A toy brand that sells online needs a programmable humanoid toy robot for children from six up. A child should be able to send it over a hard floor, forward, back and round, with its legs seeming to take part. It should learn a string of moves, make sounds, show moods on its face and hold poses. It obeys hand movements in front of it and the range's 38 kHz infrared remote.

Most returns in this trade are toys that arrive broken, arrive dead or keep falling over. The brand pays for each of them, and plans 100,000 robots a year.

The maker is a toy factory with its own tool room and plastics, metal, printing and assembly departments. The usual suppliers of electronics, springs, magnets, textiles, rubber, turned parts and packaging are nearby.

| Need | Target or limit |
|---|---|
| Standing height | 275 mm |
| Existing carton, inside | 255 × 125 × 315 mm, with 60 mm of the width kept for remote and lead |
| Mass | 500 g at most |
| Speed, gliding on a hard floor | at least 0.15 m/s |
| Load in each hand, any arm pose | 20 g, pose kept |
| Stop from full speed, loaded arms held forward | stays up, within 100 mm |
| Supply | 3.7 V, rechargeable; lead with micro-USB B plug, grip 10.6 × 8.5 mm |
| Play on one charge | 1 hour |
| Storage before sale | 6 months, then works from the box |
| Face | at least 20 expressions |
| Rough handling | 20 N fore or aft on one sole, the other held: no damage |
| Parcel drop, in carton | 1 m, still works |
| Safety | EN 71-1 and EN 62115; cell reached only with a tool |
| Factory cost | USD 17 |

**Design reasoning**

**What the brief loads**

I size for 500 g, or 4.9 N. Drag on a hard floor I take as a fifth of that, 1 N. A 20 g load at arm's length hangs 92 mm from the shoulder, which gives 18 mN m. The arm itself adds about 12 (27 g at 45 mm), so the shoulder must hold 30 mN m. The hardest case for the legs is the 20 N push on a sole.

**1. Rolling feet instead of lifted ones**

Real steps would put the whole toy on one foot: 4.9 N × 29 mm = 142 mN m at a hip, and at least six geared servos. That breaks the price and invites falls. A rigid rolling base is cheap, but its legs are dead. I put two driven wheels in each sole and leave hips and knees passive. When one foot rolls ahead, the legs stride. Two motors do all the walking.

**2. Keeping the torso upright over moving feet**

Each thigh is 51 mm from knee to hip. A rod of the same length, 12 mm behind it, makes a parallelogram, so the sole stays parallel to the pelvis. A rocker with 22 mm arms, 9.5 mm below the hips, swings one thigh back as the other goes forward. Lugs on the hip stubs stop the swing at 15° each way.

The 20 N push decides the sections:
- Rod: 20 × 93 / (12 cos 15°) = 160 N. It is acetal with a stiffening rib.
- Rod's pin on the pelvis: 160 N × 3 mm on a 5.6 mm pin gives 28 MPa in ABS.
- Rocker: 20 × 51 / 9.5 = 107 N at each ball. At its middle, 11.6 mm wide and 3 mm thick, that is about 36 MPa, so it is acetal.
- Hip stop: if one lug meets its end first, it takes both legs' 2 × 20 × 51 = 2.0 N m.

**3. A drive that fits a leg**

A 130-size motor stands upright in each shin. A worm could turn the corner, but at a typical 35 % efficiency it would halve the torque and lock the wheels when a child pushes the toy. I use a crown gear, 8:32, then 10:36 and 10:40, which is 57.6:1. A 15:15 pair of module 0.8 carries the drive down to the axle and keeps the large gears off the floor.

Motor torque of 0.7 mN m × 57.6 × 0.7 gives 28 mN m. One foot pulling the whole toy needs 1 N × 11 mm = 11 mN m. At 80 % duty the 22 mm wheels turn at 175 rpm, or 0.2 m/s. A resettable fuse in each motor's line ends a stall. Turning also drags tyres and heel rollers sideways, a torque still to be worked out.

**4. Not falling on its face**

The axle lies 17.2 mm ahead of the hip line, and a free roller carries the heel. With loaded arms forward, I estimate the centre of mass at 121 mm high and 5 mm behind the axle. A steel slug of 15 g in each heel provides 3 mm of those 5.

The toy starts to nod at 9.81 × 5 / 121 = 0.4 m/s². A toe roller 13 mm ahead of the axle, just off the floor, then catches it. The controller ramps the motors down more gently, at 0.25 m/s²: 0.2² / 0.5 = 80 mm.

At the same duty a full cell of 4.2 V would drive the toy at 0.2 × 4.2 / 3.7 = 0.227 m/s, and the stop would take 0.227² / 0.5 = 103 mm. Above 3.7 V the controller must therefore lower the duty as the voltage rises, to 80 × 3.7 / 4.2 = 70 % on a full cell. That would keep 0.2 m/s and 80 mm, but neither this rule nor the ramp is in the model yet.

**5. Arms that yield**

Servos in shoulders and elbows would add four drives to the cost, with gear teeth that a parcel drop can strip. These joints are set by hand and slip when overloaded, until they meet a stop. The shoulder swing has no stop: a sprung acetal strip clicks into a 16-notch wheel. The other joints rub on O-rings squeezed by 15 to 27 %.

| Joint | Needs, mN m | Gives, mN m |
|---|---|---|
| Wheels, per foot | 11 | 28 |
| Shoulder swing | 30 | about 50 when new, before friction |
| Shoulder spread | 30 | 65 to 105, estimate |
| Elbow | 17 | 20 to 40, estimate |
| Wrist | 1 | 10 to 20, estimate |
| Fingers | 3 | 5.5 to 9, estimate |

**6. One seam for torso, shoulders and neck**

The torso splits on the plane that holds the shoulder and neck axes. Closing the back traps both arms, and three screws guard the cell. The head closes round the neck in the same way.

**7. Power that survives the warehouse**

Between sensor board and main-board plugs there are 19 mm. A round 14 mm cell in a holder would leave under 3 mm for leads. A flat 600 mAh pouch in two trays takes 9.4 mm. A latch parts the cell from all but the charger; off, the toy draws 12 µA, or 53 mAh in six months.

**8. A face without a screen**

A display costs more and can crack. Twenty-six white LEDs, nine to each eye and eight to the mouth, sit behind a mask and a smoked visor. Two infrared emitters and a phototransistor in the chest read the hand movements.

**Making it**

- Shells, caps, limbs, hands, pelvis frame, cell trays, face mask and trim: ABS, injection moulded, mostly 1.7 mm walls. At 100,000 a year the moulds pay. Seams hold the joint axes or lie square to them, so most bearings need no slides.
- Gear cases, second and axle gears, hip stubs, rocker, rods, detents, rollers and wheel hubs: moulded acetal, for low friction and spring.
- Crown and third gears: moulded PA6, running against acetal.
- Visor and receiver window: dyed polycarbonate. Tyres: TPE.
- Axles, finger pins and heel weights: cold-headed steel, with no turning waste.
- Foam pad: die cut.
- Bought: motors, cell, speaker, dowel pins, O-rings, connectors and 39 tapping screws. The three boards are assembled circuit boards.
- Shared for cost: one gearbox for both legs; one palm, plate and finger block for both hands; one knuckle half, used four times; one tray, used twice.

**Leads**

Two wires run down each leg close to hip and knee, where they bend least. They lie in an open groove in the pelvis frame. Eight wires pass the hollow neck. The arms have none. No two sockets on a board are alike, so no plug can be misplaced.

**Assembly**

1. Load each gear case, close it and press on the wheels.
2. Lay drive, rollers, heel weight and rod in the outer shin; screw on the inner half, then close the thigh.
3. Build the pelvis frame with stubs, cross shaft and rocker; screw on the legs and snap on the thigh plates.
4. Build the arms from the hand up.
5. Fit sensor board and cell in the chest, and main board in the back.
6. Lay in pelvis, detent strips and arms; plug the leads; screw on the back.
7. Stretch the friction ring over the neck; fit mask, face board and speaker in the head shells; close the head round neck and ears; glue on the visor, which hides two screws.

For service, the head comes off first, since it clasps both halves of the neck, and for that the glued visor must be prised off. With the neck's friction ring off, three screws then open the torso.

**Check against the brief**

| Target | Verdict |
|---|---|
| Height 275 mm | Met: the head's top is at 275 mm |
| Carton | Met: about 140 mm wide with arms down, 85 deep, 275 high, in 195 × 125 × 315 |
| 500 g | Met by estimate: first allowance 380 g, piece by piece 436 g; to be weighed |
| 0.15 m/s | Met by calculation, 0.2 m/s |
| 20 g in each hand | Swing met by calculation when new, but acetal kept bent for months can lose half its force: 25 mN m before friction, under 30, so the strip must be stiffer; its ageing and the ring joints to be tested, the elbow has least in hand |
| Loaded stop | Met by calculation at 3.7 V, 80 mm; missed on a full cell, 103 mm, until the controller lowers the duty there to 70 %; to be tested |
| 3.7 V, micro-USB B | Met; the socket's mouth lies a little over 1 mm inside the back, so the plug's full depth is to be tested |
| 1 hour | To be tested: both motors and boards draw 0.57 A, 1.05 h without sound; with the speaker's 0.25 A on for over 12 % of the time it misses, and needs a larger cell |
| 6 months | Toy's own drain met, 53 of 600 mAh; cell's self-discharge to be tested |
| 20 expressions | Met by the LEDs: six wires can light 6 × 5 = 30 singly, and 5 eye shapes × 4 mouths make 20 |
| Remote, learnt moves, sounds | Open: the 38 kHz receiver behind the chest window and the controller's software must still be added |
| 20 N on a sole | Not shown: the rocker and its ABS forks bear an estimated 25 N, with little in hand, but the hip stop's lug, key and ABS socket need a sum for 2.0 N m, and more size if they yield |
| 1 m drop | To be tested |
| Safety | Cell behind screws: met; standards to be tested |
| USD 17 | Not costed, to be done before tooling; two motors, hand-set arms, LEDs and shared mouldings serve it |

Trade-offs and open points:
- Four pivots with 0.1 mm of play each way, on a 12 mm lever, let the torso pitch 0.4 / 12, about 2°. This lean comes off the 5 mm in part 4, of which the ramp needs 3.1; the shift has to be calculated.
- Short-circuit braking, full reverse or a sudden cut of the drive could topple the loaded toy, so the controller must do none of them. The power button also cuts the drive, past the controller, but it takes a push of 3.5 N on the chest. That push stops 0.5 kg from 0.2 m/s in 0.5 × 0.2 / 3.5 = 0.03 s, less than a press lasts, and the finger bars a fall forward. Without a hand behind, it can tip the toy back: 3.5 N × 173 mm = 0.6 N m, against about 4.3 N × 32 mm = 0.14 N m with empty arms down. The switch must take under 0.8 N, which still stops the toy in 0.13 s.
- There are no encoders. Moves are timed, and they drift as the cell runs down.
- The gear cases clear the floor by only 2.3 mm, so rugs stop it.

design.py (build123d, millimetres) builds the pieces and their assembly, and ends with product, the parts list, where each made piece names the folder of its shop programs. Part 1 of 4:

FILE: design.py
"""A programmable humanoid toy robot. It faces -y; its left hand is at +x."""

from functools import cache
from itertools import pairwise
from math import acos, asin, atan2, cos, degrees, radians, sin, tan

from build123d import *


def rect(u0, u1, v0, v1, radius=0):
    return [(u0, v0, radius), (u1, v0, radius), (u1, v1, radius), (u0, v1, radius)]


def both(half):
    """An outline that is symmetric about u = 0, from its half at +u."""
    return [*half, *((-p[0], *p[1:]) for p in reversed(half) if p[0])]


# Mouldings and their screws
WALL = 1.7
DRAFT = 1
PIN_DRAFT, CORE_DRAFT, SHUT_OFF = 0.7, 0.55, 3  # on posts, tubes and ribs, in deep holes, and where steel meets steel
RIB = 1.2
GROOVE = 0.6  # depth of panel lines and vents
PAST = 4  # how far a half's body runs past its seam before it is trimmed
TIGHT, SNUG = 0.08, 0.04  # how much a bore in acetal, or in ABS, is under the knurled steel that is pressed into it
SLIP = 0.1  # on the diameter of a peg that only locates
PLAY = 0.3  # on the diameter of a free pivot
LINK_PLAY = 0.2  # the same in the walking linkage and the shoulder, where short levers multiply it
SCREW_D, SCREW_LONG, SCREW_SHORT = 2.3, 8, 6
PILOT, CLEAR, COUNTERBORE = 1.9, 2.6, 4.8  # pilot and clearance holes
PILOT_CONE, PILOT_END_D = 0.9, 0.8  # the end of a pilot that runs into a wall
POST_D, TUBE_D, SPIGOT_D, SPIGOT_H = 5, 7, 4.2, 1
SEAT = 2.6  # from the seam to the face under a screw's head
PEG_D, PEG_H, PEG_POST_D = 2, 3, 4.2

# Each joint that is posed by hand rubs on a squeezed O-ring: its bore and cord, and the room that the joint leaves the cord
ARM_RING, ARM_GLAND, WRIST_GLAND = (7.5, 1.5), 1.15, 1.25
SHOULDER_RING, SHOULDER_GLAND = (8, 2), 1.45
FINGER_RING, FINGER_GLAND = (2.5, 1), 0.73
NECK_RING, NECK_GLAND = (11.5, 1), 0.85

# Axes, standing straight
THIGH_X, SHIN_X = 26.5, 28.8  # the seams of the left thigh and shin
KNEE_Z, HIP_Z = 93, 144
HIP_RANGE = 15
ROD_Y = 12  # the leg rod's eyes, behind hip and knee
ROCKER_Z, ROCKER_ARM = 134.5, 22
TORSO_SEAM = HEAD_SEAM = -7.5
SHOULDER, SHOULDER_TILT = (31.7, TORSO_SEAM, 206.5), 18
SPREAD_AT = (12.2, 0, -0.8)  # in the shoulder cap
UPPER_ARM, FOREARM, PALM = 32.5, 37.5, 25
CLICK = 22.5  # degrees from one notch of the shoulder detent to the next
SPREAD_RANGE = (-8, 90)
ELBOW_RANGE = (0, 100)
FINGER_RANGE = 30
NECK_RANGE = 30

STEP = 14
POSE = {"left": dict(hip=STEP, swing=CLICK, spread=-8, elbow=8, wrist=0), "right": dict(hip=-STEP, swing=-CLICK, spread=-5, elbow=95, wrist=0)}

# Shin and foot, about the shin's seam. A ring runs from the front seam round the side to the rear seam.
SOLE_Z = 2.5
FOOT_RINGS = [
    [(u, y, SOLE_Z + u * tan(radians(DRAFT))) for u, y in [(0, -35.5), (13, -33.8), (21.6, -28.5), (25, -18), (25.4, 4), (24.8, 28), (22.3, 38), (14.6, 43),
        (0, 44.5)]],
    [(0, -38.8, 11.5), (14, -36.9, 10.5), (23.8, -31.2, 9), (27, -20, 7.5), (27.2, 4, 7.5), (26.6, 29, 8), (24, 39.5, 8.5), (15.7, 45, 8.5), (0, 46.5, 8.5)],
    [(0, -38.2, 18), (13.6, -36.4, 17.3), (23, -30.7, 15.8), (26.3, -19.5, 15), (26.6, 4, 16.5), (26, 28.5, 19), (23.5, 39, 20), (15.3, 44.2, 20.5),
     (0, 45.6, 20.5)],
    [(0, -36, 24), (12.6, -34.4, 23.3), (21.2, -29.2, 22), (24.5, -18.5, 22), (25, 4, 25), (24.6, 27.5, 29), (22.2, 37.5, 31), (14.6, 42, 31.6), (0, 43.9, 32)],
    [(0, -27, 30.2), (10, -26.2, 29.6), (17.2, -22.8, 28.7), (20.7, -14, 30.2), (21.7, 4, 33), (21.6, 26, 34.4), (19.6, 34.2, 35.4), (12.8, 38, 35.9),
     (0, 39.9, 36.5)],
    [(u, y, 37 + y / 25 - u / 30) for u, y in [(0, -10.4), (6.4, -10), (11.2, -8), (14.2, -3.3), (15.5, 6), (15.5, 23), (14, 28.8), (9.3, 31.4), (0, 32.2)]],
]
SHIN_RINGS = [
    [(u, y, 26) for u, y in [(0, -6), (8, -5), (15, -2), (17.5, 2), (18.3, 14), (17.3, 26), (13, 29), (0, 29.7)]],
    [(0, -8.5, 39), (9, -7.3, 38), (17.7, -3.8, 36), (21.5, 1, 36), (22.8, 14, 37), (21.3, 31, 40), (15.7, 35.7, 41.5), (0, 36.7, 42)],
    [(u, y, 55) for u, y in [(0, -12), (8, -10.9), (15.5, -8), (19.7, -3), (21.3, 12), (19.7, 28), (14.5, 32.4), (0, 33.3)]],
    [(u, y, 69) for u, y in [(0, -15.6), (7, -14.7), (14, -12.3), (17.4, -7.5), (18.8, 7), (17.4, 21), (12.7, 25.8), (0, 26.6)]],
    [(u, y, 83) for u, y in [(0, -20), (7, -19.2), (14, -17), (17.2, -12), (18.2, 0), (16.6, 13.5), (11.5, 18.2), (0, 19)]],
    [(u, y, 87.7 - u / 40) for u, y in [(0, -17.8), (6, -17.1), (12, -15), (15, -10.8), (16, 0), (14.6, 11.5), (10, 15.4), (0, 16)]],
]
INSTEP_RINGS = [[(u, y, z - u / 30) for u, y in [(0, front), (flat, front + 0.6), (side, front + bevel), (side + 0.4, -2), (0, -1.5)]]
                for z, front, flat, side, bevel in [(30, -19.5, 9.5, 13.5, 6), (41.5, -12.8, 6.5, 9.3, 3), (45.5, -8, 5.8, 7.8, 1.8)]]
GABLE = [(0, -12.6, -11.3, 49), (2.5, -12.4, -10.8, 46.6), (7, -11.2, -10, 44.4)]  # the peak over the instep: across, its foot, and its ridge
SKIRT_STEP = 0.6  # toe cap and welt stand proud of the upper
SKIRT = [(-45, 0), (-45, 40), (-23.5, 40), (-23.5, 24.5, 3), (-12, 23.5, 12), (-0.5, 12.5, 2), (15, 13.5, 10), (27, 20, 10), (50, 22), (50, 0)]
ANKLE = (14.5, 34.5)
ANKLE_DISC = [(0, 16), (14.5, 16), (13, 24.4), (10.6, 26.4), (7, 26.4), (6.4, 25.8), (3.6, 25.8), (3, 26.4), (0, 26.4)]
CALF_VENTS = [((5.5, 72), (1, 62.3)), ((14.5, 66.5), (3.2, 55.8)), ((20, 59.6), (7.8, 51))]
KNEE_R, KNEE_GAP, KNEE_PIN_D = 10, 9.9, 8  # the thigh's discs, and half the room between them
TONGUE = [(-15.8, 84, 0), (-16.8, 94, 12), (-14.3, 101, 2), (3, 103.2, 8), (9, 98.5, 0), (20.5, 98.3, 4), (22, 85.5, 1.5), (12, 84, 0)]
SHIN_SCREWS = [((-32, 14.8), 17), ((-5.9, 51), 12), ((36, 19.8), 19)]  # place and pilot depth
ROD_EYE_R, ROD_PIN_D, ROD_W = 4.3, 5.6, 5.6
ROD_RIB = [(ROD_Y, KNEE_Z + 6), (ROD_Y - 7, KNEE_Z + 19, 6), (ROD_Y - 7, HIP_Z - 12, 6), (ROD_Y - 3, HIP_Z - 1), (ROD_Y - 1, HIP_Z - 1)]
ROD_RIB_T = 1.6  # the rib lies inside the thigh, and keeps the bowed rod from buckling
ROD_POST = [(-3.2, -4.5, 1.2), (0.5, -4.5, 2), (2.9, -2.6, 1.5), (2.9, 3, 1.5), (1.2, 4.5, 1.5), (-3.2, 4.5, 1.2)]  # about its pin; high, since the rod pushes up and down
# With the tyres stretched on, the toe roller stands 0.9 off the floor. In a hard stop the toy nods on to it; that unloads the wheels, and it rolls on instead of tripping
TOE_ROLLER, TOE_ROLLER_D, TOE_ROLLER_W, TOE_SHAFT_L = (-30.5, 4.7), 8, 8, 16
WEIGHT, WEIGHT_D, WEIGHT_L, WEIGHT_EDGE = (35, 28.7), 10, 24, 0.5  # steel in the heel keeps the centre of mass behind the axle when the arms hold their load out in front
WHEEL_D, WHEEL_W, WHEEL_U, HUB_D, HUB_FLANGE = 22, 5.5, 10.2, 18, 0.9
WHEEL_OPENING = 22.4  # its length in the sole, with room for the stretched tyre
ROLLER, ROLLER_D, ROLLER_W = (33.5, 8), 16, 16
SHAFT_D, GEAR_SHAFT_L, ROLLER_SHAFT_L = 2, 18, 28

# Foot drive: 8:32 through a crown gear, 10:36 and 10:40 give 57.6:1; a coarser pair of 15 keeps the large gears off the floor
MODULE, AXLE_MODULE, PRESSURE_ANGLE, BACKLASH, SHIFT = 0.5, 0.8, 20, 0.12, 0.35
MOTOR_TEETH, CROWN_TEETH, PINION_TEETH, SECOND_TEETH, THIRD_TEETH, AXLE_TEETH = 8, 32, 10, 36, 40, 15
AXLE = (-17.2, WHEEL_D / 2)  # as far forward as the toe screw lets it be
MESH_CLOSE = 0.06  # shafts stand this much closer than the pitch circles, since load pushes the gears apart in their bores
TRAIN_ANGLES = (22, 0, 74)  # from the axle to the third gear, on to the second, and on to the crown gear
MOTOR_D, MOTOR_FLATS, MOTOR_L, MOTOR_CAP, MOTOR_BOSS_D, MOTOR_BOSS_H, MOTOR_SHAFT_L, MOTOR_TAB = 20.1, 15.1, 25, 5, 6.1, 1.6, 9, (6.6, 3)  # size 130
MOTOR_OVER_CROWN = 14
CASE_WALL, CASE_ROOM, SHAFT_BOSS_D, SLIM_BOSS_D = 1.4, 7.65, 4.3, 3.8  # the slim boss stands beside the crown gear's rim
CASE_SCREWS, CASE_PEGS, CASE_PEG_D = [(-6.6, 32.6), (23.7, 22)], [(-6, 22), (10, 50)], 3
CROWN_X, SECOND_X, THIRD_X, AXLE_GEAR_X = (-1.5, 2.75, 4.1), (-4.6, -1.3, 1.1), (-7.1, -4.3, -1.9, 3), (-7.1, -4.6)  # the faces of each gear
GEAR_BORE, AXLE_BORE, GEAR_HUB_D, END_PLAY = SHAFT_D + 0.15, SHAFT_D + 0.2, 4.2, 0.2
CROWN_PLAY, CROWN_PAD = 0.05, (7.5, 2.4)  # the teeth push the crown gear back on to its boss and on to a pad behind the mesh: the pad's place and diameter
TYRE_RIBS, TYRE_STRETCH = 24, 0.5
AXLE_END, HUB_DEPTH = 0.3, 4.6  # each end of the axle bottoms in its hub
AXLE_L = 2 * (WHEEL_U + HUB_DEPTH)
GEAR_SEAT_D, COLLAR_D, COLLAR_T = 2.5, 3.6, 0.8  # the axle gear passes over a wheel's knurl, and is pressed up to the collar
AXLE_KNURLS = [(AXLE_END - AXLE_L / 2, -WHEEL_U), (AXLE_GEAR_X[0], AXLE_GEAR_X[1] - AXLE_END), (WHEEL_U, AXLE_L / 2 - AXLE_END)]

# Thigh, about its seam: the side outline, and how far the front and rear faces and then the chamfers draw it in
THIGH = [(-23, 94.5), (-23.5, 106), (-22, 118), (-18.8, 130), (-13.3, 143), (-8.6, 150.7), (-3.5, 154.6), (3, 155), (9, 152), (14, 146), (16.3, 137),
         (16.4, 126), (16.3, 115), (12, 103.5), (0, 98), (-9, 95)]
THIGH_CORNERS = [0, 12, 13, 14, 15]
THIGH_CROWN = [0.6, 3.2, 3.2, 3, 2.2, 1.5, 0.8, 0.7, 0.8, 1, 1.2, 1.2, 1.2, 0.8, 0.6, 0.6]
THIGH_CHAMFER = [0.9, 6.5, 6.5, 6, 4.8, 3.8, 3, 2.8, 3, 3.6, 4.6, 4.8, 4.4, 1.6, 0.9, 0.9]
THIGH_FRONT = 3.2  # the lower front corner lies as far back as the rest of that edge
THIGH_TOP_U, THIGH_FLARE, THIGH_INNER_U, THIGH_EDGE = 8.8, 0.15, 15.7, 2.6
THIGH_STEP = [(-8, 165), (-8, 131.8), (-14, 126.3), (-14.3, 117), (-17, 111)]  # the inner side gives way to the pelvis
THIGH_SCREW = (-4, 121)
PLATE = [(-6, 150, 5), (6, 150, 5), (7.5, 128, 40), (6.5, 104, 9), (-16.5, 104, 9), (-15, 127, 40)]
PLATE_T, PLATE_PEGS, PLATE_VENTS = 4, [(-2.5, 132), (-5, 111.5)], (125, 119, 113)
HOOKS = [(-12.4, -1), (5.8, 1)]  # the plate's snap hooks: each one's barbed face and its way
HOOK_Z, HOOK_W, HOOK_T, HOOK_L, BARB = 127, 6, 1.2, 5.5, 0.55
PRY_NOTCH = rect(5.2, 9.6, 116, 120.4, 0.8)  # lets a blade under the plate's rear edge
ROD_NOTCH_Y, ROD_NOTCH_Z, ROD_SLOT_Z = 7, 8, 113
STUB_D, STUB_KEY, STUB_END, HIP_SHAFT_D, HIP_SHAFT_L = 9, 6, 31, 3, 40
KEY_SOCKET_D = 11  # the stub's key bears the hip's stop in it
HIP_SCREW_D, HIP_PILOT, HIP_SEAT = 2.6, 2.15, STUB_END + 1.8
HIP_WIRES, WIRE_WAY = -7.5, 2.8  # where the motor's leads pass the hip, and the width of their slots
ROCKER_BALL_D, ROCKER_T, ROCKER_PIN_D = 6.6, 3, 4
ROCKER = [(0, 5.8), (ROCKER_ARM - 6.5, 3.5), (ROCKER_ARM - 3.8, 2.5), (ROCKER_ARM, 2.2)]  # its half widths, for an even stress

# Torso. A ring runs from the seam at the left side to the middle of the chest, back or pelvis, and is mirrored from there.
NECK_Z = 219.4
CHEST_RINGS = [
    [(x, y, 156 + (TORSO_SEAM - y) / 50) for x, y in [(26.2, -7.5), (25.4, -15.5), (20.5, -21.5), (11.5, -24.6), (0, -25.4)]],
    [(26.2, -7.5, 165), (25.5, -15.5, 165), (20.7, -21.7, 165), (11.7, -25, 165), (0, -25.8, 165)],
    [(31.4, -7.5, 175.5), (30.3, -15.5, 175), (24.3, -22.8, 172.7), (14, -26.8, 171), (0, -27.8, 172)],
    [(34.2, -7.5, 184.5), (33.3, -16.5, 184.5), (26, -24.5, 185), (13.5, -30.8, 179), (0, -31.6, 179.5)],
    [(35.7, -7.5, 193), (35, -17, 193), (26, -25.7, 192.5), (14.3, -32, 184), (0, -33, 183.5)],
    [(31.8, -7.5, 205), (31.4, -19.5, 205), (24, -25.3, 204), (13, -30.2, 201), (0, -31.6, 201)],
    [(28.7, -7.5, 214.5), (28.2, -16.5, 214.5), (21, -21.8, 213.5), (11, -26.5, 211.5), (0, -27.8, 211)],
    [(x, y, NECK_Z + (y - TORSO_SEAM) / 25) for x, y in [(26.8, -7.5), (26, -11.5), (18.5, -15), (9.5, -17.5), (0, -18.3)]],
]
BACK_RINGS = [
    [(x, y, 156 + (y - TORSO_SEAM) / 50) for x, y in [(26.2, -7.5), (25.2, 9), (17, 16.3), (9, 17.6), (0, 18)]],
    [(26.2, -7.5, 165), (25.2, 8, 165), (17, 15, 165), (9, 16.3, 165), (0, 16.7, 165)],
    [(31.4, -7.5, 175.5), (30, 6.5, 175.5), (20.5, 15, 175.5), (10, 16.8, 175.5), (0, 17.2, 175.5)],
    [(34.2, -7.5, 184.5), (32.8, 7, 184.5), (24.5, 15.8, 185.5), (12, 17.6, 186), (0, 18, 186)],
    [(35.7, -7.5, 193), (34.5, 7, 193), (26, 19.8, 189.5), (13, 20.8, 189.3), (0, 21, 189.3)],
    [(31.8, -7.5, 205), (31, 7, 205), (22.3, 18.6, 204), (11, 19.6, 204), (0, 19.8, 204)],
    [(28.7, -7.5, 214.5), (27.9, 4.5, 214.5), (19.5, 14.3, 215), (10, 15.3, 215), (0, 15.5, 215)],
    [(x, y, NECK_Z - (y - TORSO_SEAM) / 50) for x, y in [(26.8, -7.5), (25.8, -1.5), (17.3, 5.5), (9, 6.3), (0, 6.5)]],
]
PELVIS_FRONT_RINGS = [
    [(x, y, 128 + (TORSO_SEAM - y) / 12) for x, y in [(7.5, -7.5), (6.9, -9.5), (5.3, -10.8), (2.8, -11.4), (0, -11.6)]],
    [(13.5, -7.5, 131.5), (12.8, -11.5, 131.8), (10.3, -14, 132), (5.5, -15.6, 132), (0, -16, 132)],
    [(17.5, -7.5, 137), (16.9, -13.5, 137.5), (14, -17, 138), (8, -19.6, 138), (0, -20.5, 138)],
    [(17.5, -7.5, 148), (17, -16.8, 148), (14.5, -20.3, 148), (8.3, -22.7, 148), (0, -23.5, 148)],
    [(17.5, -7.5, 163), (17, -16.5, 163), (14.5, -19.6, 163), (8.3, -22.1, 163), (0, -22.9, 163)],
]
PELVIS_REAR_RINGS = [
    [(x, y, 128 + (y - TORSO_SEAM) / 30) for x, y in [(7.5, -7.5), (6.9, 2.5), (5.3, 5), (2.8, 6), (0, 6.3)]],
    [(13.5, -7.5, 131.5), (12.6, 5.5, 132), (10.3, 9.5, 132), (5.5, 11.6, 132), (0, 12, 132)],
    [(17.5, -7.5, 137), (16.8, 11.5, 137.7), (14, 14.8, 138), (8, 16.8, 138), (0, 17.4, 138)],
    [(17.5, -7.5, 148), (16.9, 16, 147), (14.5, 17.8, 147), (8.3, 19, 147), (0, 19.4, 147)],
    [(17.5, -7.5, 163), (16.9, 11, 163), (14.5, 13.4, 163), (8.3, 15, 163), (0, 15.4, 163)],
]
BUCKLE = [(0, 165.5), (10.6, 165.5), (14.8, 160.8), (14.8, 156), (11.4, 151.8), (8.4, 148.1), (0, 148.1)]
BUCKLE_RINGS = [[(17, -19, z), (15, front + 3, z), (8, front + 0.8, z), (0, front, z)] for z, front in [(146, -24.2), (156, -26.2), (167, -26.5)]]
WAIST = [(0, 166.3), (5.2, 166.3), (8.7, 170.3), (9, 173), (13.8, 173), (15.7, 170), (13.2, 166.5), (20, 164.4), (30, 164.5), (30, 159.6), (15, 160.6),
         (10.6, 165), (5.9, 165), (3.4, 158.5), (0, 158.5)]
WAIST_DEPTH, BAND_T = 2.1, 1.1
BUTTON_PANEL, BUTTON_PANEL_Y = [(0, 179.6), (8.3, 179.6), (13.2, 172.5), (9.7, 172), (9.3, 170), (5.6, 165.7), (0, 165.7)], -25.8
STERNUM = [(0, 222), (18.5, 222), (15.6, 214.2), (10.5, 211), (7.1, 210.8), (4.8, 205.3), (4.6, 196.5), (6.6, 194), (6.6, 189), (4.4, 186.3), (4.5, 178),
           (0, 178)]
RIB_LINE = [(14.6, 170.6), (24.3, 173.4), (34, 177.2)]
PELVIS_LINES = [[(-12.9, 152.5), (-12.9, 142.6), (-8, 137.8), (8, 137.8), (12.9, 142.6), (12.9, 152.5)],
                [(-7.5, 149), (-7.5, 142), (-4.5, 139.6), (4.5, 139.6), (7.5, 142), (7.5, 149)]]
BELT_LINE, CROTCH_LINE = [(10.5, 151.8), (16, 151.8)], [(4.8, 138), (4.3, 131.5)]
PORT_Z, PORT_PITCH, PORT_D, PORT_BAR, PORT_Y = 191.4, 10.1, 7.2, 2.2, -32.8
WINDOW, WINDOW_Y = [(-3.9, 204.7, 0.7), (3.9, 204.7, 0.7), (3.4, 197.9, 0.7), (-3.4, 197.9, 0.7)], -31.3
SENSOR_PAD_Y = -28.6  # the flat behind the chest on which bezel and window seat
BUTTON_Z, BUTTON_R, BUTTON_Y = 172.9, 4.8, -27.5
BUTTON_TRAVEL, BUTTON_SLACK = 0.25, 0.35  # the switch's stroke, and the free play that keeps the button from holding it down
BADGE = [(0, 156.6), (2.9, 156.6), (4.3, 155), (2.9, 153.4), (0, 153.4)]
BACK_PANEL = [(0, 205.5), (10.4, 205.5), (16, 199), (9.9, 191.5), (0, 191.5)]
BACK_STUDS = [(10, 203), (11.4, 201.2), (12.8, 199.4), (5, 196.8), (6.7, 195), (8.4, 193.2)]
BACK_WAIST = [(0, 184.5), (4.9, 184.5), (8.3, 177.5), (16.8, 177.8), (12, 174.5), (12, 172.5), (17, 170.3), (21, 166), (30, 165), (30, 160), (23, 161.5),
              (14, 166), (9.5, 167.5), (0, 167.5)]
BACK_SHIELD = [(0, 183), (3.8, 183), (7, 177), (4.5, 171.5), (0, 171.5)]
BACK_LINES = [both([(13, 165), (8.8, 162.3)]), both([(16, 163.6), (9, 154.2)]), both([(16.3, 155.2), (10, 146.5)]), [(0, 146.6), (0, 133)]]
BACK_TAB = [(0, 140.8), (4.5, 140.8), (6.6, 136.5), (5, 133.5), (0, 133.5)]
TORSO_SCREWS = [((18, 214.3), 9), ((-18, 214.3), 9), ((0, 157.5), 12)]
HANDLE_Z, HANDLE_X, HANDLE_D, HANDLE_Y, HANDLE_FOOT_Y, HANDLE_PEG_D = 209, 13, 4.4, 26.5, 18.4, 3.2
USB_AT, USB_SLOT, LAMP_AT = (19.7, 201.8), (3.2, 8.2), (19.7, 195.2)  # for a micro-USB B plug, 6.85 x 1.8, whose grip of 10.6 x 8.5 clears the handle
NECK_D, NECK_BORE, NECK_FLANGE_D, NECK_FLANGE_H, NECK_STOP_W = 13, 8, 16, 3.2, 2.4
SENSOR_BOARD_Y, MAIN_BOARD_Y, FACE_BOARD_Y, BOARD_T = -18.5, 12.9, -22.3, 1.2  # the faces that carry the parts
SENSOR_BOARD, SENSOR_SCREWS = rect(-14.5, 14.5, 167.5, 208, 2), [(10.5, 182.5), (-10.5, 182.5)]
MAIN_BOARD = [(-18.5, 177, 1), (18.5, 177, 1), (22.5, 185, 2), (22.5, 208.3, 1), (-22.5, 208.3, 1), (-22.5, 185, 2)]
MAIN_SCREWS = [(19, 189.3), (-19, 189.3), (13.2, USB_AT[1])]  # the third takes the push of the charging plug
MAIN_PILOT_DEPTH = 5.3
CELL, CELL_Y, CELL_Z = (41.5, 30, 5), -9.5, 182  # 503040
CELL_END = 4.5  # the length that its protection board takes
PAD, PAD_R, PAD_T, PAD_SQUEEZED = (34, 26), 2, 3, 2  # the foam pad behind the cell
TRAY_PLAY, TRAY_EAR_X, TRAY_NOTCH = 0.3, 25.4, (9, 3.4, 1.6)  # two trays shut the cell in; the place, width and depth of the notches for its leads
FRAME = [(-11.5, 136.3, 1.5), (9, 136.3, 2), (15.1, 141, 2), (15.1, 148, 3), (10.5, 152, 2), (-11.5, 152, 2)]
FRAME_X, FRAME_BAND, FRAME_SCREW, FRAME_PIN = 17.2, 6, (-15, 147), (10.8, 149)
FRAME_CRUSH, WIRE_GROOVE_X = 0.02, 12.2  # how much the torso's ribs pinch the frame, and the floor of its groove for the leads
STUB_FLANGE, STUB_LUG = (8, 10.9), (8.3, 2.2)  # its two faces; the lug's reach and half its width
HIP_FLANGE_R = 5.9
SHOULDER_PIN_D, SHOULDER_FLANGE_D, DIAMOND = 9, 12.5, 4.2
JOURNAL_D, FORK_X, FORK_H, FORK_Y = 5, (-9, -7.4), 9.2, 3.4  # the shoulder's inner bearing, a fork on the chest
WHEEL_R, NOTCH, NOTCH_R, DETENT_X = 6.8, 0.3, 0.95, (-7.2, -4.2)  # the shoulder's detent wheel
STRIP_ENDS, STRIP_X, STRIP_T, STRIP_SEAT = (-12, 15.3), (-10.2, -4.2), 1.5, 2.1  # the detent strip, and how far it lies in its seats
NOSE_R, STRIP_PRELOAD = 0.9, 0.4
STRIP_RAMP = (4.5, 1.8)  # length and rise of the ramp that lifts the strip's free end into its seat as the back is closed

# Head: side outlines from the crown round to the neck, and how far they draw in toward the sides
HEAD_X, HEAD_FLOOR = 22, NECK_Z + 0.3
FACE = [(HEAD_SEAM, 275), (-12, 274.5), (-23.5, 269), (-31, 261), (-35.7, 251.5), (-36.3, 241), (-33.3, 230), (-28, 222.2), (-24, HEAD_FLOOR + 0.3),
        (HEAD_SEAM, HEAD_FLOOR)]
FACE_CROWN = [0.4, 0.4, 0.8, 1.2, 1.3, 1.3, 1.2, 0.7, 0.1, 0.1]
FACE_CHAMFER = [4.4, 4.8, 5.8, 6.6, 7, 7, 6.8, 6.6, 6.4, 5.8]
NAPE = [(HEAD_SEAM, 271), (-4, 269.8), (3, 265), (9, 257.5), (12.3, 247), (11.6, 237), (8.3, 227.5), (4.8, 222.6), (1.8, HEAD_FLOOR + 0.2),
        (HEAD_SEAM, HEAD_FLOOR)]
NAPE_CROWN = [0.4, 0.4, 0.5, 0.6, 0.6, 0.6, 0.6, 0.4, 0.1, 0.1]
NAPE_CHAMFER = [3, 3.2, 4, 5, 5.4, 5.6, 6, 6.2, 6.2, 5.8]
CREST, CREST_Y = [(9, 274.6), (13, 275), (18.3, 275), (22.7, 270.6), (22.5, 261.2, 3.6), (13.6, 261.2, 2), (12.5, 262.8)], 13
CREST_SCREWS = [(17.7, 266.6), (-17.7, 266.6)]
VEE, VEE_Y = [(13.2, 264.5), (4.2, 243, 2)], 15
CREST_ROOM = [(17.4, 273.1), (19.4, 271.1), (18.5, 266), (13.3, 266), (3.2, 244.8)]
EMBLEM = [(0, 260), (2, 259.2), (5.3, 258.8), (4.6, 254), (2, 250.2), (0, 249)]
SPEAKER_SLOTS, SLOT_H = [(8.8, 13.6, 251.3), (6.3, 13, 245.7), (2.3, 12.6, 240)], 2.8
EAR, EAR_D, EAR_X = (HEAD_SEAM, 245.5), 24.4, 28.7
VISOR = rect(-16.2, 16.2, 222, 268.6, 4)
CHIN_SCREWS = [(12.2, 225.8), (-12.2, 225.8)]  # behind the visor; they close the head round the neck
FACE_SCREWS = [(18.6, EAR[1]), (-18.6, EAR[1])]
FACE_POST_D, FACE_PILOT_DEPTH = 4.8, 6.5
MASK_T, MASK_HOLE, MASK_FLARE = 1.2, (1.9, 1.1), 0.2  # its holes clear the LEDs' lands, and let the light out to 53 degrees upward and 65 sideways
MASK_PEGS, MASK_PEG_D = [(-11, 233), (11, 239)], 1.5
EYE_X, EYE_Z, EYE_PITCH = 6.5, 249.4, (3.2, 2.2)
MOUTH = [(0, 232.8), (2.1, 234.5), (-2.1, 234.5), (4.2, 236.2), (-4.2, 236.2), (4.2, 232.8), (-4.2, 232.8), (0, 236.2)]
FACE_LEDS = [(side * EYE_X + i * EYE_PITCH[0], EYE_Z + k * EYE_PITCH[1]) for side in (1, -1) for k in (1, 0, -1) for i in (-1, 0, 1)] + MOUTH
FACE_BOARD = both([(14.5, 230.2, 1), (14.5, 242, 1), (22, 242, 1), (22, 249, 1), (14.5, 249, 1), (14.5, 262.5, 1)])
SPEAKER_AT, SPEAKER_Y, SPEAKER_D = (0, 246), 4.5, 28
SPEAKER_TAGS = [(s * 1.35, -8.9, -3.9) for s in (1, -1)]
EAR_FLANGE = (25, 26.3, EAR_D / 2 + 1.1)  # from, to and radius of the flange that the head's seam traps
VISOR_T, VISOR_LEDGE = 1.6, 1.4

# Leads. No two sockets on one board are alike, so no plug goes into the wrong one
# JST's series: pitch, length beyond the ways, from the pins to the keyed wall, width, height, height when mated, hole
PH, XH, TAIL = (2, 1.9, 1.7, 4.5, 6, 8, 0.75), (2.5, 2.4, 2.35, 5.75, 7, 9.8, 1), 3.4
# A row of pins: series, number of ways, the middle as x and z, and how far it is turned
SOCKETS = {"cell": (XH, 2, (11, 187.8), 0), "left motor": (PH, 2, (2.2, 187.8), 0), "right motor": (PH, 3, (-7, 187.8), 0),
           "head": (PH, 8, (-2, 205), 0), "sensor": (PH, 7, (-19.4, 200.2), 90)}
FACE_SOCKETS = {"neck": (PH, 8, (4, 258.8), 0), "speaker": (PH, 2, (-9.8, 258.8), 0)}
SENSOR_PADS = (PH, 7, (0, 206), 0)  # where the ribbon is soldered
USB_LEGS = [((1.075, 2.8), 1.2), ((1.075, -2.8), 1.2), ((-1.075, 0), 1.6)]  # slots for the shell of a Molex 105133
RECEIVER_Z = (WINDOW[0][1] + WINDOW[2][1]) / 2
LED_D, LED_H, LED_PITCH, LED_HOLE, LED_STANDOFF = 5, 8.6, 2.54, 0.9, 5.2
WIRE_D = 0.9

# Shoulder cap, with x along the swing axis; upper arm, about the spread axis; forearm, about the elbow; hand, about the wrist
CAP = [(15, 0), (15.3, 6), (14.2, 14), (10.6, 20.8), (5.2, 24.6), (0, 25.5)]
CAP_CUT = [(4.2, -20), (4.2, -14.2), (7, -10.3), (11.5, -7.6), (18, -5), (30, -1.3), (30, -20)]
BALL_R, KNUCKLE_NECK_R, ARM_TOP, ARM_PIN_D = 10, 7.3, -17, 7.6
BALL_FLAT, BALL_THRUST_R, THRUST_R = 8.25, 6, 5.2  # the knuckle's flats, and the faces that bear on them and on the elbow
KNUCKLE_PIN = (3.4, -10.5)
ARM_U, BARREL_U, BARREL_R, CHEEK_R = 10.6, 7.6, 9.5, 7.5
UPPER_ARM_SIDE = [(-10.8, UPPER_ARM + ARM_TOP, 3), (-10.8, 10.8, 0), (0, 0, 0), (11, 0, 0), (11.4, UPPER_ARM + ARM_TOP, 3.6)]
ELBOW_OPEN = 45  # the upper arm's front edge, above the elbow
ARM_PINS = [(-6.9, 10.1), (8.6, 8.3)]
FOREARM_RINGS = [[(u, y, z + u * slope) for u, y in ring] for z, slope, ring in [
    (-FOREARM + 0.1, 0.02, [(0, -8.2), (4.8, -7.6), (7.4, -5.2), (7.7, 0), (7.4, 5.6), (4.8, 8), (0, 8.6)]),
    (-27, 0, [(0, -10.4), (6.8, -9.7), (10.2, -6.4), (10.7, 0), (10.2, 7), (6.8, 10.4), (0, 11.1)]),
    (-15, 0, [(0, -11.5), (7.8, -10.8), (11.5, -7), (12, 0), (11.5, 8), (7.8, 11.8), (0, 12.5)]),
    (3, 0, [(0, -10.6), (7.8, -10), (10.4, -7), (10.8, 0), (10.4, 7), (7.8, 9.9), (0, 10.5)])]]
FOREARM_SCOOP = [(-13, -23.5), (-8, -29), (-6.9, -39), (-13, -39)]
FOREARM_SCREW, FOREARM_VENTS = (0, -27.5), (-14.5, -20, -25.5)
FOREARM_PIN = (7, -13)
WRIST_D, WRIST_HEAD_D, WRIST_HEAD = 5.4, 7.6, (2, 4)  # the peg, its head, and from where to where the head stands
PALM_RINGS = [[(u, y, z + u * slope) for u, y in [(0, -half), (side - edge, 0.3 - half), (side, edge - half), (side, half - edge), (side - edge, half - 0.3),
    (0, half)]]
              for z, slope, half, side, edge in [(-21.2, 0.02, 11.7, 8.2, 2.2), (-14.3, 0, 11.3, 10.2, 3), (-0.3, -0.02, 7.3, 5.6, 2.2)]]
HAND_PLATE_T = 1.1
HAND_PLATE = [(-8.5, -0.8, 3.5), (16, -0.4, 0), (16, -14.8, 0), (-1, -14.3, 0), (-4.5, -10.8, 0), (-8.5, -10, 3)]
KNUCKLE_R, FINGER_BARREL_R, FINGER_BARREL_Y, FINGER_PIN_L = 3.8, 3.3, 8.2, 24
FINGER_W, FINGER_L, FINGER_Z, FINGER_CREASES = 5.6, 15.3, -4.1, (-0.5, -7.5)
LUG, LUG_W = (0.2, 2.6, 5.3), 6  # the finger block's stop lug: its flanks and its height
THUMB_ROOT, THUMB_R, THUMB_Y, THUMB_W = (-4.9, -6.6), 4.2, -3.2, 4.4
THUMB = [(-8.6, -7, 0), (-13.6, -13, 1.5), (-13, -19.3, 3), (-7, -24.8, 1.3), (-4.6, -22.2, 1.3), (-7.8, -17.6, 2), (-7.2, -14, 2), (-3.6, -9, 0)]
THUMB_JOINT = (-10.4, -16)


# ---------------------------------------------------------------- Features

def spot(axis, u, v, h):
    """The point at h along an axis; u and v are y, z for X, then x, z for Y, and x, y for Z. h may be a function of u and v."""
    h = h(u, v) if callable(h) else h
    return Vector({"X": (h, u, v), "Y": (u, h, v), "Z": (u, v, h)}[axis])


def lean(length, angle=DRAFT):
    return abs(length) * tan(radians(angle))


def polar(at, radius, angle):
    return at[0] + radius * cos(radians(angle)), at[1] + radius * sin(radians(angle))


def flipped(points, side=-1):
    return [(side * p[0], *p[1:]) for p in points]


def inset(points, depth):
    """An outline moved inward by one depth, or by one for each corner. A corner is (u, v) or (u, v, radius)."""
    flat = [Vector(p[0], p[1]) for p in points]
    sense = 1 if sum(a.cross(b).Z for a, b in zip(flat, flat[1:] + flat[:1])) > 0 else -1
    moved = []
    for i, p in enumerate(flat):
        d = depth[i] if isinstance(depth, (list, tuple)) else depth
        before, after = (p - flat[i - 1]).normalized(), (flat[(i + 1) % len(flat)] - p).normalized()
        q = p + Vector(0, 0, sense).cross(before + after) * (d / (1 + before.dot(after)))
        radius = points[i][2] if len(points[i]) > 2 else 0
        convex = 1 if before.cross(after).Z * sense > 0 else -1
        moved.append((q.X, q.Y, radius and max(radius - convex * d, 0.2)))
    return moved


def stroke(line, width):
    """The outline of a band along an open line."""
    flat = [Vector(*p) for p in line]
    ways = [(b - a).normalized() for a, b in pairwise(flat)]
    across = [Vector(0, 0, 1).cross(a + b) * (width / 2 / (1 + a.dot(b))) for a, b in zip(ways[:1] + ways, ways + ways[-1:])]
    return [(q.X, q.Y) for q in [p + n for p, n in zip(flat, across)] + [p - n for p, n in zip(flat, across)][::-1]]


def slot(a, b, width):
    """The outline of a slot with rounded ends, from a to b over all."""
    return [(*p, 0.45 * width) for p in stroke([a, b], width)]


def outline(axis, points, h):
    """The closed wire of an outline, with its corners rounded."""
    flat, corners = [Vector(p[0], p[1]) for p in points], []
    for i, p in enumerate(flat):
        radius = points[i][2] if len(points[i]) > 2 else 0
        a, b = (flat[i - 1] - p).normalized(), (flat[(i + 1) % len(flat)] - p).normalized()
        half = acos(max(-1, min(1, a.dot(b)))) / 2
        arc = [p + a * (radius / tan(half)), p + (a + b).normalized() * (radius / sin(half) - radius), p + b * (radius / tan(half))] if radius else [p]
        corners.append([spot(axis, q.X, q.Y, h) for q in arc])
    edges = []
    for this, following in zip(corners, corners[1:] + corners[:1]):
        edges += [Edge.make_three_point_arc(*this)] if len(this) > 1 else []
        edges.append(Edge.make_line(this[-1], following[0]))
    return Wire(edges)


def tiers(axis, points, *levels):
    """An outline carried along an axis through levels of (height, inset): drafted walls with chamfers."""
    return Solid.make_loft([outline(axis, inset(points, depth), h) for h, depth in levels], ruled=True)


def prism(axis, points, start, end, draft=DRAFT):
    """An outline, at its true size at start, extruded to end. It narrows by the draft, or widens if that is negative."""
    if not draft:
        return Solid.extrude(Face(outline(axis, points, start)), spot(axis, 0, 0, end - start))
    return tiers(axis, points, (start, 0), (end, lean(end - start, draft)))


def turned(axis, at, profile, side=1):
    """A profile of (radius, height) revolved about an axis through at."""
    section = Face(Wire.make_polygon([spot(axis, *polar(at, r, 40), side * h) for r, h in profile]))
    return Solid.revolve(section, 360, Axis(spot(axis, *at, 0), spot(axis, 0, 0, 1)))


def peg(axis, at, d, start, end, draft=0):
    """A round of diameter d at start. It narrows by the draft toward end, or widens if that is negative."""
    return turned(axis, at, [(0, start), (d / 2, start), (d / 2 - lean(end - start, draft), end), (0, end)])


def half_space(axis, seam, side):
    return prism(axis, rect(-400, 400, -400, 400), seam, seam + side * 200, 0)


def sunk(tools, floor):
    """The parts of the tools that lie outside a floor: recesses of even depth in a curved skin."""
    return [solid for tool in tools for solid in tool.cut(floor).solids()]


def hollowed(rings, wall):
    """The rings of a sculpted body, each point moved inward by the wall."""
    area = lambda ring: sum((a.cross(b) for a, b in zip(ring, ring[1:] + ring[:1])), Vector()).normalized()
    middle = lambda ring: sum(ring, Vector()) / len(ring)
    sense = 1 if area(rings[0]).dot(middle(rings[1]) - middle(rings[0])) > 0 else -1
    moved = []
    for k, ring in enumerate(rings):
        caps = [area(ring) * (sense if k == 0 else -sense)] if k in (0, len(rings) - 1) else []
        moved.append([])
        for i, p in enumerate(ring):
            normals = [(rings[k + up][i] - p).cross(ring[(i + on) % len(ring)] - p).normalized() * (up * on * sense)
                       for up in (-1, 1) if 0 <= k + up < len(rings) for on in (-1, 1)] + caps
            shift = Vector()
            for _ in range(12):
                shift += sum((n * (wall - shift.dot(n)) for n in normals), Vector()) / len(normals)
            for n in caps:
                shift += n * (wall - shift.dot(n))
            moved[-1].append(p + shift)
    return moved


def sculpt(rings, corners, creases=(), wall=0):
    """A solid lofted through closed rings of points, the first and last of them flat. Each ring is smooth but at the points
    numbered in corners, and the loft is smooth but at the rings numbered in creases. With a wall: the body that far inside."""
    count = len(rings[0])
    chords = [sum((ring[(i + 1) % count] - ring[i]).length for ring in rings) / len(rings) for i in range(count)]
    wires = []
    for ring in hollowed(rings, wall) if wall else rings:
        runs = [(a, b, [ring[i % count] for i in range(a, b + 1)]) for a, b in pairwise([*corners, count])]
        wires.append(Wire([Edge.make_spline(run, parameters=[sum(chords[a:i]) for i in range(a, b + 1)]) if b - a > 1 else Edge.make_line(*run)
                           for a, b, run in runs]))
    faces = [Face(wires[0]), Face(wires[-1])]
    for a, b in pairwise([0, *creases, len(rings) - 1]):
        faces += Shell.make_loft(wires[a:b + 1], ruled=b - a == 1).faces()
    return Solid(Shell(faces)).fix()


def half_body(axis, rings, corners, creases=(), wall=0):
    """The same for a moulded half, whose rings run from seam to seam: both ends are carried on past the seam."""
    way = spot(axis, 0, 0, 1)
    past = lambda end, near: end + (end - near) * (PAST / abs((end - near).dot(way)))
    rings = [[past(ring[0], ring[1]), *ring, past(ring[-1], ring[-2])] for ring in rings]
    return sculpt(rings, [0, *(i + 1 for i in corners), len(rings[0]) - 1], creases, wall)


def post(axis, at, seam, side, depth, d=POST_D, pilot=PILOT, reach=45):
    """A screw post that stands from the shell's wall up to the seam; its pilot hole is depth deep."""
    profile = [(pilot / 2, -PAST / 8), (d / 2, -PAST / 8), (d / 2 + lean(reach, PIN_DRAFT), reach), (0, reach), (0, depth),
               (pilot / 2 - lean(depth, CORE_DRAFT), depth)]
    return turned(axis, at, profile, side).translate(spot(axis, 0, 0, seam))


def pilot_hole(axis, at, face, side, depth):
    """The pilot hole of a post that merges with the shell, cored through post and wall alike. Its end is a cone, which spares the wall."""
    r, straight = PILOT / 2, depth - PILOT_CONE
    profile = [(0, -1), (r + lean(1, CORE_DRAFT), -1), (r - lean(straight, CORE_DRAFT), straight), (PILOT_END_D / 2, depth), (0, depth)]
    return turned(axis, at, profile, side).translate(spot(axis, 0, 0, face))


def spigot(axis, at, seam, side):
    """The tip of a screw post, which crosses the seam and centres the other half."""
    profile = [(PILOT / 2 + 0.15, 0), (SPIGOT_D / 2, 0), (SPIGOT_D / 2, 0.3 - SPIGOT_H), (SPIGOT_D / 2 - 0.3, -SPIGOT_H), (PILOT / 2 + 0.15, -SPIGOT_H)]
    return turned(axis, at, profile, side).translate(spot(axis, 0, 0, seam))


def tube(axis, at, seam, side, reach=45):
    """The tube that carries a screw's head down to the seam, with a recess for the spigot."""
    recess = SPIGOT_D / 2 + 0.05
    profile = [(recess, -PAST / 8), (TUBE_D / 2, -PAST / 8), (TUBE_D / 2 + lean(reach, PIN_DRAFT), reach), (0, reach), (0, SEAT + 1), (CLEAR / 2, SEAT + 1),
               (CLEAR / 2, SPIGOT_H), (recess, SPIGOT_H)]
    return turned(axis, at, profile, side).translate(spot(axis, 0, 0, seam))


def tie(axis, at, seam, side, angle, width, long=7):
    """A web that joins a post to the wall beside it, so that no thin blade of steel stands between them."""
    web = prism(axis, stroke([at, polar(at, long, angle)], width), seam - side * PAST / 8, seam + side * 30, -PIN_DRAFT)
    return web - peg(axis, at, 4.5 if width > 3 else 2.4, seam - side, seam + side * 31)


def counterbore(axis, at, seam, side):
    return peg(axis, at, COUNTERBORE, seam + side * SEAT, seam + side * 45, -PIN_DRAFT)


def dowel(axis, at, seam, side, d=PEG_D, long=PEG_H):
    """A moulded pin that leaves the half on that side at the seam, with a lead-in. Long ones have draft."""
    tip = d / 2 - (lean(long, PIN_DRAFT) if long > 6 else 0)
    return turned(axis, at, [(0, 0), (d / 2, 0), (tip, 0.4 - long), (tip - 0.4, -long), (0, -long)], side).translate(spot(axis, 0, 0, seam))


def dowel_post(axis, at, seam, side, d=PEG_POST_D, reach=45):
    """The post under a moulded pin, or round its socket."""
    return peg(axis, at, d, seam - side * PAST / 8, seam + side * reach, -PIN_DRAFT)


def dowel_socket(axis, at, seam, side):
    return peg(axis, at, PEG_D + SLIP, seam - side, seam + side * (PEG_H + 0.6))


def mirrored(piece):
    with BuildPart() as other_hand:
        add(piece.mirror(Plane.YZ))
    return other_hand.part


# ---------------------------------------------------------------- Lower leg. side is 1 for the outer half of the left leg and -1 for its inner half.

THIRD_GEAR = polar(AXLE, AXLE_MODULE * AXLE_TEETH, TRAIN_ANGLES[0])
SECOND_GEAR = polar(THIRD_GEAR, MODULE * (THIRD_TEETH + PINION_TEETH) / 2 - MESH_CLOSE, TRAIN_ANGLES[1])
CROWN_GEAR = polar(SECOND_GEAR, MODULE * (SECOND_TEETH + PINION_TEETH) / 2 - MESH_CLOSE, TRAIN_ANGLES[2])
MOTOR = (CROWN_GEAR[0], CROWN_GEAR[1] + MOTOR_OVER_CROWN)
CASE_U = CASE_ROOM + CASE_WALL
KNEE, HIP = (0, KNEE_Z), (0, HIP_Z)


def leg_body(rings, side, corners, creases, wall=0):
    return half_body("X", [[Vector(side * u, y, z) for u, y, z in ring] for ring in rings], corners, creases, wall)


def foot_body(side, wall=0):
    return leg_body(FOOT_RINGS, side, [], [1, 3], wall)


def instep_body(side):
    return leg_body(INSTEP_RINGS, side, [1, 2, 3], [1])


def gable(side):
    return Solid.make_loft([outline("X", [(foot, 41), (ridge, z), (-7, z), (-7, 41)], side * u) for u, foot, ridge, z in GABLE], ruled=True)

def calf_body(side, wall=0):
    return leg_body(SHIN_RINGS, side, [2, 3, 5, 6], [1, 4], wall)


def tongue_width(side):
    """From the shin's seam to the side of the tongue that lies between the thigh's discs."""
    return KNEE_GAP - PLAY + side * (THIGH_X - SHIN_X)


def knee_journal(u):
    """The radius of the thigh's drafted pivot, that far from its seam."""
    return KNEE_PIN_D / 2 + (u - KNEE_GAP) * tan(radians(PIN_DRAFT))


def case_sockets(side):
    """The lower socket places the gear case; the upper one, a slot, only keeps it upright."""
    (low, high), mouth, foot = CASE_PEGS, side * CASE_U, side * 30
    along, wide = degrees(atan2(high[1] - low[1], high[0] - low[0])), CASE_PEG_D + 2 * SLIP
    holes = [peg("X", low, wide, mouth - side, foot + side, PIN_DRAFT),
             prism("X", slot(polar(high, -wide / 2 - 0.4, along), polar(high, wide / 2 + 0.4, along), wide), mouth - side, foot + side, PIN_DRAFT)]
    return [peg("X", at, wide + more, mouth, foot, -PIN_DRAFT) - hole for at, more, hole in zip(CASE_PEGS, (2.4, 3), holes)]


def weight_cradle(side):
    """Two crossed ribs, notched for one end of the heel weight."""
    (y, z), reach, start = WEIGHT, WEIGHT_D / 2 + 2.2, side * (ROLLER_W / 2 + 0.8)
    ribs = [prism("X", shape, start, side * 30, -CORE_DRAFT) for shape in (rect(y - RIB / 2, y + RIB / 2, z - reach, z + reach), rect(y - reach, y + 2 * reach, z - RIB / 2, z + RIB / 2))]
    r, end = (WEIGHT_D + SLIP) / 2, WEIGHT_L / 2 + 0.15
    return sunk(ribs, turned("X", WEIGHT, [(0, 0), (r + 0.5, 0), (r + 0.5, abs(start) - 0.1), (r, abs(start) + 0.4), (r, end), (0, end)], side))


def sole_openings(side):
    """For gear case, wheels and heel roller."""
    return [prism("X", shape, -2 * side, side * wide, SHUT_OFF) for shape, wide in [
        (rect(AXLE[0] - 9.7, MOTOR[0] + 11.4, -0.5, 7.4), CASE_U + 0.3), (rect(AXLE[0] - WHEEL_OPENING / 2, AXLE[0] + WHEEL_OPENING / 2, -1, 8.6), WHEEL_U + WHEEL_W + 1),
        (rect(ROLLER[0] - 8.3, ROLLER[0] + 8.3, -0.5, 7.4), ROLLER_W / 2 + 0.6)]]


@cache
def shin_skin(side):
    wide = tongue_width(side)
    with BuildPart() as skin:
        add(calf_body(side))
        add(peg("X", KNEE, 2 * KNEE_R + 1, side * (wide - 0.5), side * 30, -DRAFT), mode=Mode.SUBTRACT)  # room for the knee disc
        add(foot_body(side, SKIRT_STEP))
        add(foot_body(side) & prism("X", SKIRT, -side * (PAST + 1), side * 30))
        add([instep_body(side), gable(side)])
        add(tiers("X", TONGUE, (-side, 0), (side * (wide - 0.8), 0.2), (side * wide, 0.9)))
        add(turned("X", ANKLE, ANKLE_DISC, side))
        if side > 0:
            add(sunk([prism("X", slot(a, b, 2.4), 14, 30, 0) for a, b in CALF_VENTS], calf_body(side, GROOVE)), mode=Mode.SUBTRACT)
            add(peg("X", (ROD_Y, KNEE_Z), 2.2, -5, 12, -PIN_DRAFT), mode=Mode.SUBTRACT)  # cores the rod's pivot
        else:
            add([counterbore("X", at, 0, side) for at, _ in SHIN_SCREWS], mode=Mode.SUBTRACT)
        add(half_space("X", 0, side), mode=Mode.INTERSECT)
    return skin.part


@cache
def shin_room(side):
    wide, back = tongue_width(side), -side * 2
    rod_face = side * (THIGH_X - SHIN_X) + ROD_W / 2 + 0.2
    rod_pin = (ROD_Y, KNEE_Z)
    with BuildPart() as room:
        add(calf_body(side, WALL))
        add(peg("X", KNEE, 2 * (KNEE_R + WALL) + 1, side * (wide - WALL - 0.4), side * 30, -DRAFT), mode=Mode.SUBTRACT)
        add(foot_body(side, WALL + SKIRT_STEP / 2))
        add(prism("X", [(-7.5, 43), (-11, 40.3), (-16, 30), (-2, 30), (-2, 43)], back, side * 6.5, 2))
        add(prism("X", [(-14, 80), *inset(TONGUE, WALL)[1:-1], (15.3, 86.6), (15, 80)], back, side * (wide - WALL)))
        add(turned("X", ANKLE, [(0, 12), (12.3, 12), (11.4, 23.2), (10, 24.2), (0, 24.2)], side))
        add(sole_openings(side))
        # Knee: the pivot's bore, the slot for the rod, and the way for the motor's wires
        add(peg("X", KNEE, 2 * knee_journal(KNEE_GAP - PLAY - WALL / 2) + LINK_PLAY, 0, side * (wide + 0.3)))
        add(prism("X", rect(5.5, 18, 95.5, 106), back, side * (rod_face + 0.1)))
        add(prism("X", rect(-11, -6, 98, 106), back, side * 3))
        if side > 0:
            add([post("X", at, 0, side, depth) for at, depth in SHIN_SCREWS], mode=Mode.SUBTRACT)
            add(tie("X", SHIN_SCREWS[1][0], 0, side, 180, 3.6), mode=Mode.SUBTRACT)
            add([peg("X", rod_pin, ROD_PIN_D + 1.4, rod_face, 12, -PIN_DRAFT),
                 prism("X", rect(ROD_Y - 2.2, ROD_Y + 2.2, KNEE_Z + 1.8, 100), rod_face + 0.1, 14, -PIN_DRAFT)], mode=Mode.SUBTRACT)
            add(peg("X", rod_pin, ROD_PIN_D, -0.5, rod_face + 1), mode=Mode.SUBTRACT)
        else:
            add([tube("X", at, 0, side) for at, _ in SHIN_SCREWS], mode=Mode.SUBTRACT)
            add(tie("X", SHIN_SCREWS[0][0], 0, side, 180, 3.6), mode=Mode.SUBTRACT)
            add([peg("X", rod_pin, ROD_PIN_D + 2.4, -rod_face, -14, -PIN_DRAFT),
                 prism("X", rect(ROD_Y - 2.2, ROD_Y + 2.2, KNEE_Z, 100), -rod_face - 0.1, -14, -PIN_DRAFT)], mode=Mode.SUBTRACT)
            add(peg("X", rod_pin, ROD_PIN_D + 0.1, 0, -rod_face - 2.8))
        add([*case_sockets(side), *weight_cradle(side)], mode=Mode.SUBTRACT)
        toe_face = TOE_ROLLER_W / 2 + 0.3
        add(peg("X", TOE_ROLLER, PEG_POST_D, side * (toe_face - 1), side * 24, -PIN_DRAFT), mode=Mode.SUBTRACT)
        add([peg("X", TOE_ROLLER, TOE_ROLLER_D + 1.4, back, side * toe_face, SHUT_OFF),
             peg("X", TOE_ROLLER, SHAFT_D + 0.15, side * (toe_face - 0.5), side * (TOE_SHAFT_L / 2 + 0.2), CORE_DRAFT)])
        roller_face = ROLLER_W / 2 + 0.8
        add(prism("X", rect(ROLLER[0] - RIB / 2, ROLLER[0] + RIB / 2, 1, ROLLER[1] - 1.6), side * (roller_face + 0.4), side * 28, -PIN_DRAFT),
            mode=Mode.SUBTRACT)
        add(post("X", ROLLER, side * (roller_face + PAST / 8), side, ROLLER_SHAFT_L / 2 - roller_face - 0.4, PEG_POST_D, SHAFT_D + 0.15, 20),
            mode=Mode.SUBTRACT)
    return room.part


@cache
def shin_half(side):
    with BuildPart() as half:
        add(shin_skin(side))
        add(shin_room(side), mode=Mode.SUBTRACT)
        if side > 0:
            add([spigot("X", at, 0, side) for at, _ in SHIN_SCREWS])
            add(dowel("X", (ROD_Y, KNEE_Z), 0, side, ROD_PIN_D, 7.5))  # the rod's lower pivot
            add(peg("X", (ROD_Y, KNEE_Z), 2.2, -5, 0.5, -PIN_DRAFT), mode=Mode.SUBTRACT)
    return half.part


def make_left_outer_shin():
    return shin_half(1)


def make_left_inner_shin():
    return shin_half(-1)


def make_right_outer_shin():
    return mirrored(shin_half(1))


def make_right_inner_shin():
    return mirrored(shin_half(-1))


@cache
def make_heel_weight():
    with BuildPart() as weight:
        Cylinder(WEIGHT_D / 2, WEIGHT_L, rotation=(0, 90, 0))
        chamfer(weight.edges().filter_by(GeomType.CIRCLE), WEIGHT_EDGE)
    return weight.part


# ---------------------------------------------------------------- Thigh

def thigh_side(y, z):
    """The outer side of the thigh, which widens toward the knee."""
    return THIGH_TOP_U + (152 - z) * THIGH_FLARE


def over_thigh(height):
    return lambda y, z: thigh_side(y, z) + height


def thigh_body(side, wall=0):
    top = thigh_side if side > 0 else lambda y, z: THIGH_INNER_U
    crown, chamfer = inset(THIGH, THIGH_CROWN), inset(THIGH, THIGH_CHAMFER)
    crown[0], chamfer[0] = (THIGH[0][0] + THIGH_FRONT, crown[0][1]), (THIGH[0][0] + 2 * THIGH_FRONT, chamfer[0][1])
    edge = [Vector(side * (top(*p[:2]) - THIGH_EDGE), *p[:2]) for p in crown]
    seam = [Vector(0, *p) for p in THIGH]
    past = [p + (p - q) * (PAST / abs(q.X)) for p, q in zip(seam, edge)]
    return sculpt([past, edge, [Vector(side * top(*p[:2]), *p[:2]) for p in chamfer]], THIGH_CORNERS, [1], wall)


def thigh_step(wall=0):
    rear = [wall, wall, wall + 4, wall + 4, wall + 3, wall, wall]
    return tiers("Y", [*THIGH_STEP, (-30, 111), (-30, 165)], (-30, -wall), (9, -wall), (19, [-d for d in rear]))


def knee_face(side):
    return 18.8 if side > 0 else 17.8


@cache
def thigh_skin(side):
    face = knee_face(side)
    with BuildPart() as skin:
        add(thigh_body(side))
        if side < 0:
            add(thigh_step(), mode=Mode.SUBTRACT)
        add(turned("X", KNEE, [(0, -1), (KNEE_R + 0.3, -1), (KNEE_R - 0.1, face - 1.6), (KNEE_R - 1.6, face), (5.6, face), (5, face - GROOVE),
                               (0, face - GROOVE)], side))
        if side > 0:
            add([counterbore("X", THIGH_SCREW, 0, side), peg("X", HIP, COUNTERBORE + 0.6, HIP_SEAT - THIGH_X, 20, -PIN_DRAFT)], mode=Mode.SUBTRACT)
            add(tiers("X", PRY_NOTCH, (over_thigh(-0.7), 0), (over_thigh(1), -0.2)), mode=Mode.SUBTRACT)
        else:
            add(counterbore("X", KNEE, 0, side), mode=Mode.SUBTRACT)
        add(half_space("X", 0, side), mode=Mode.INTERSECT)
    return skin.part
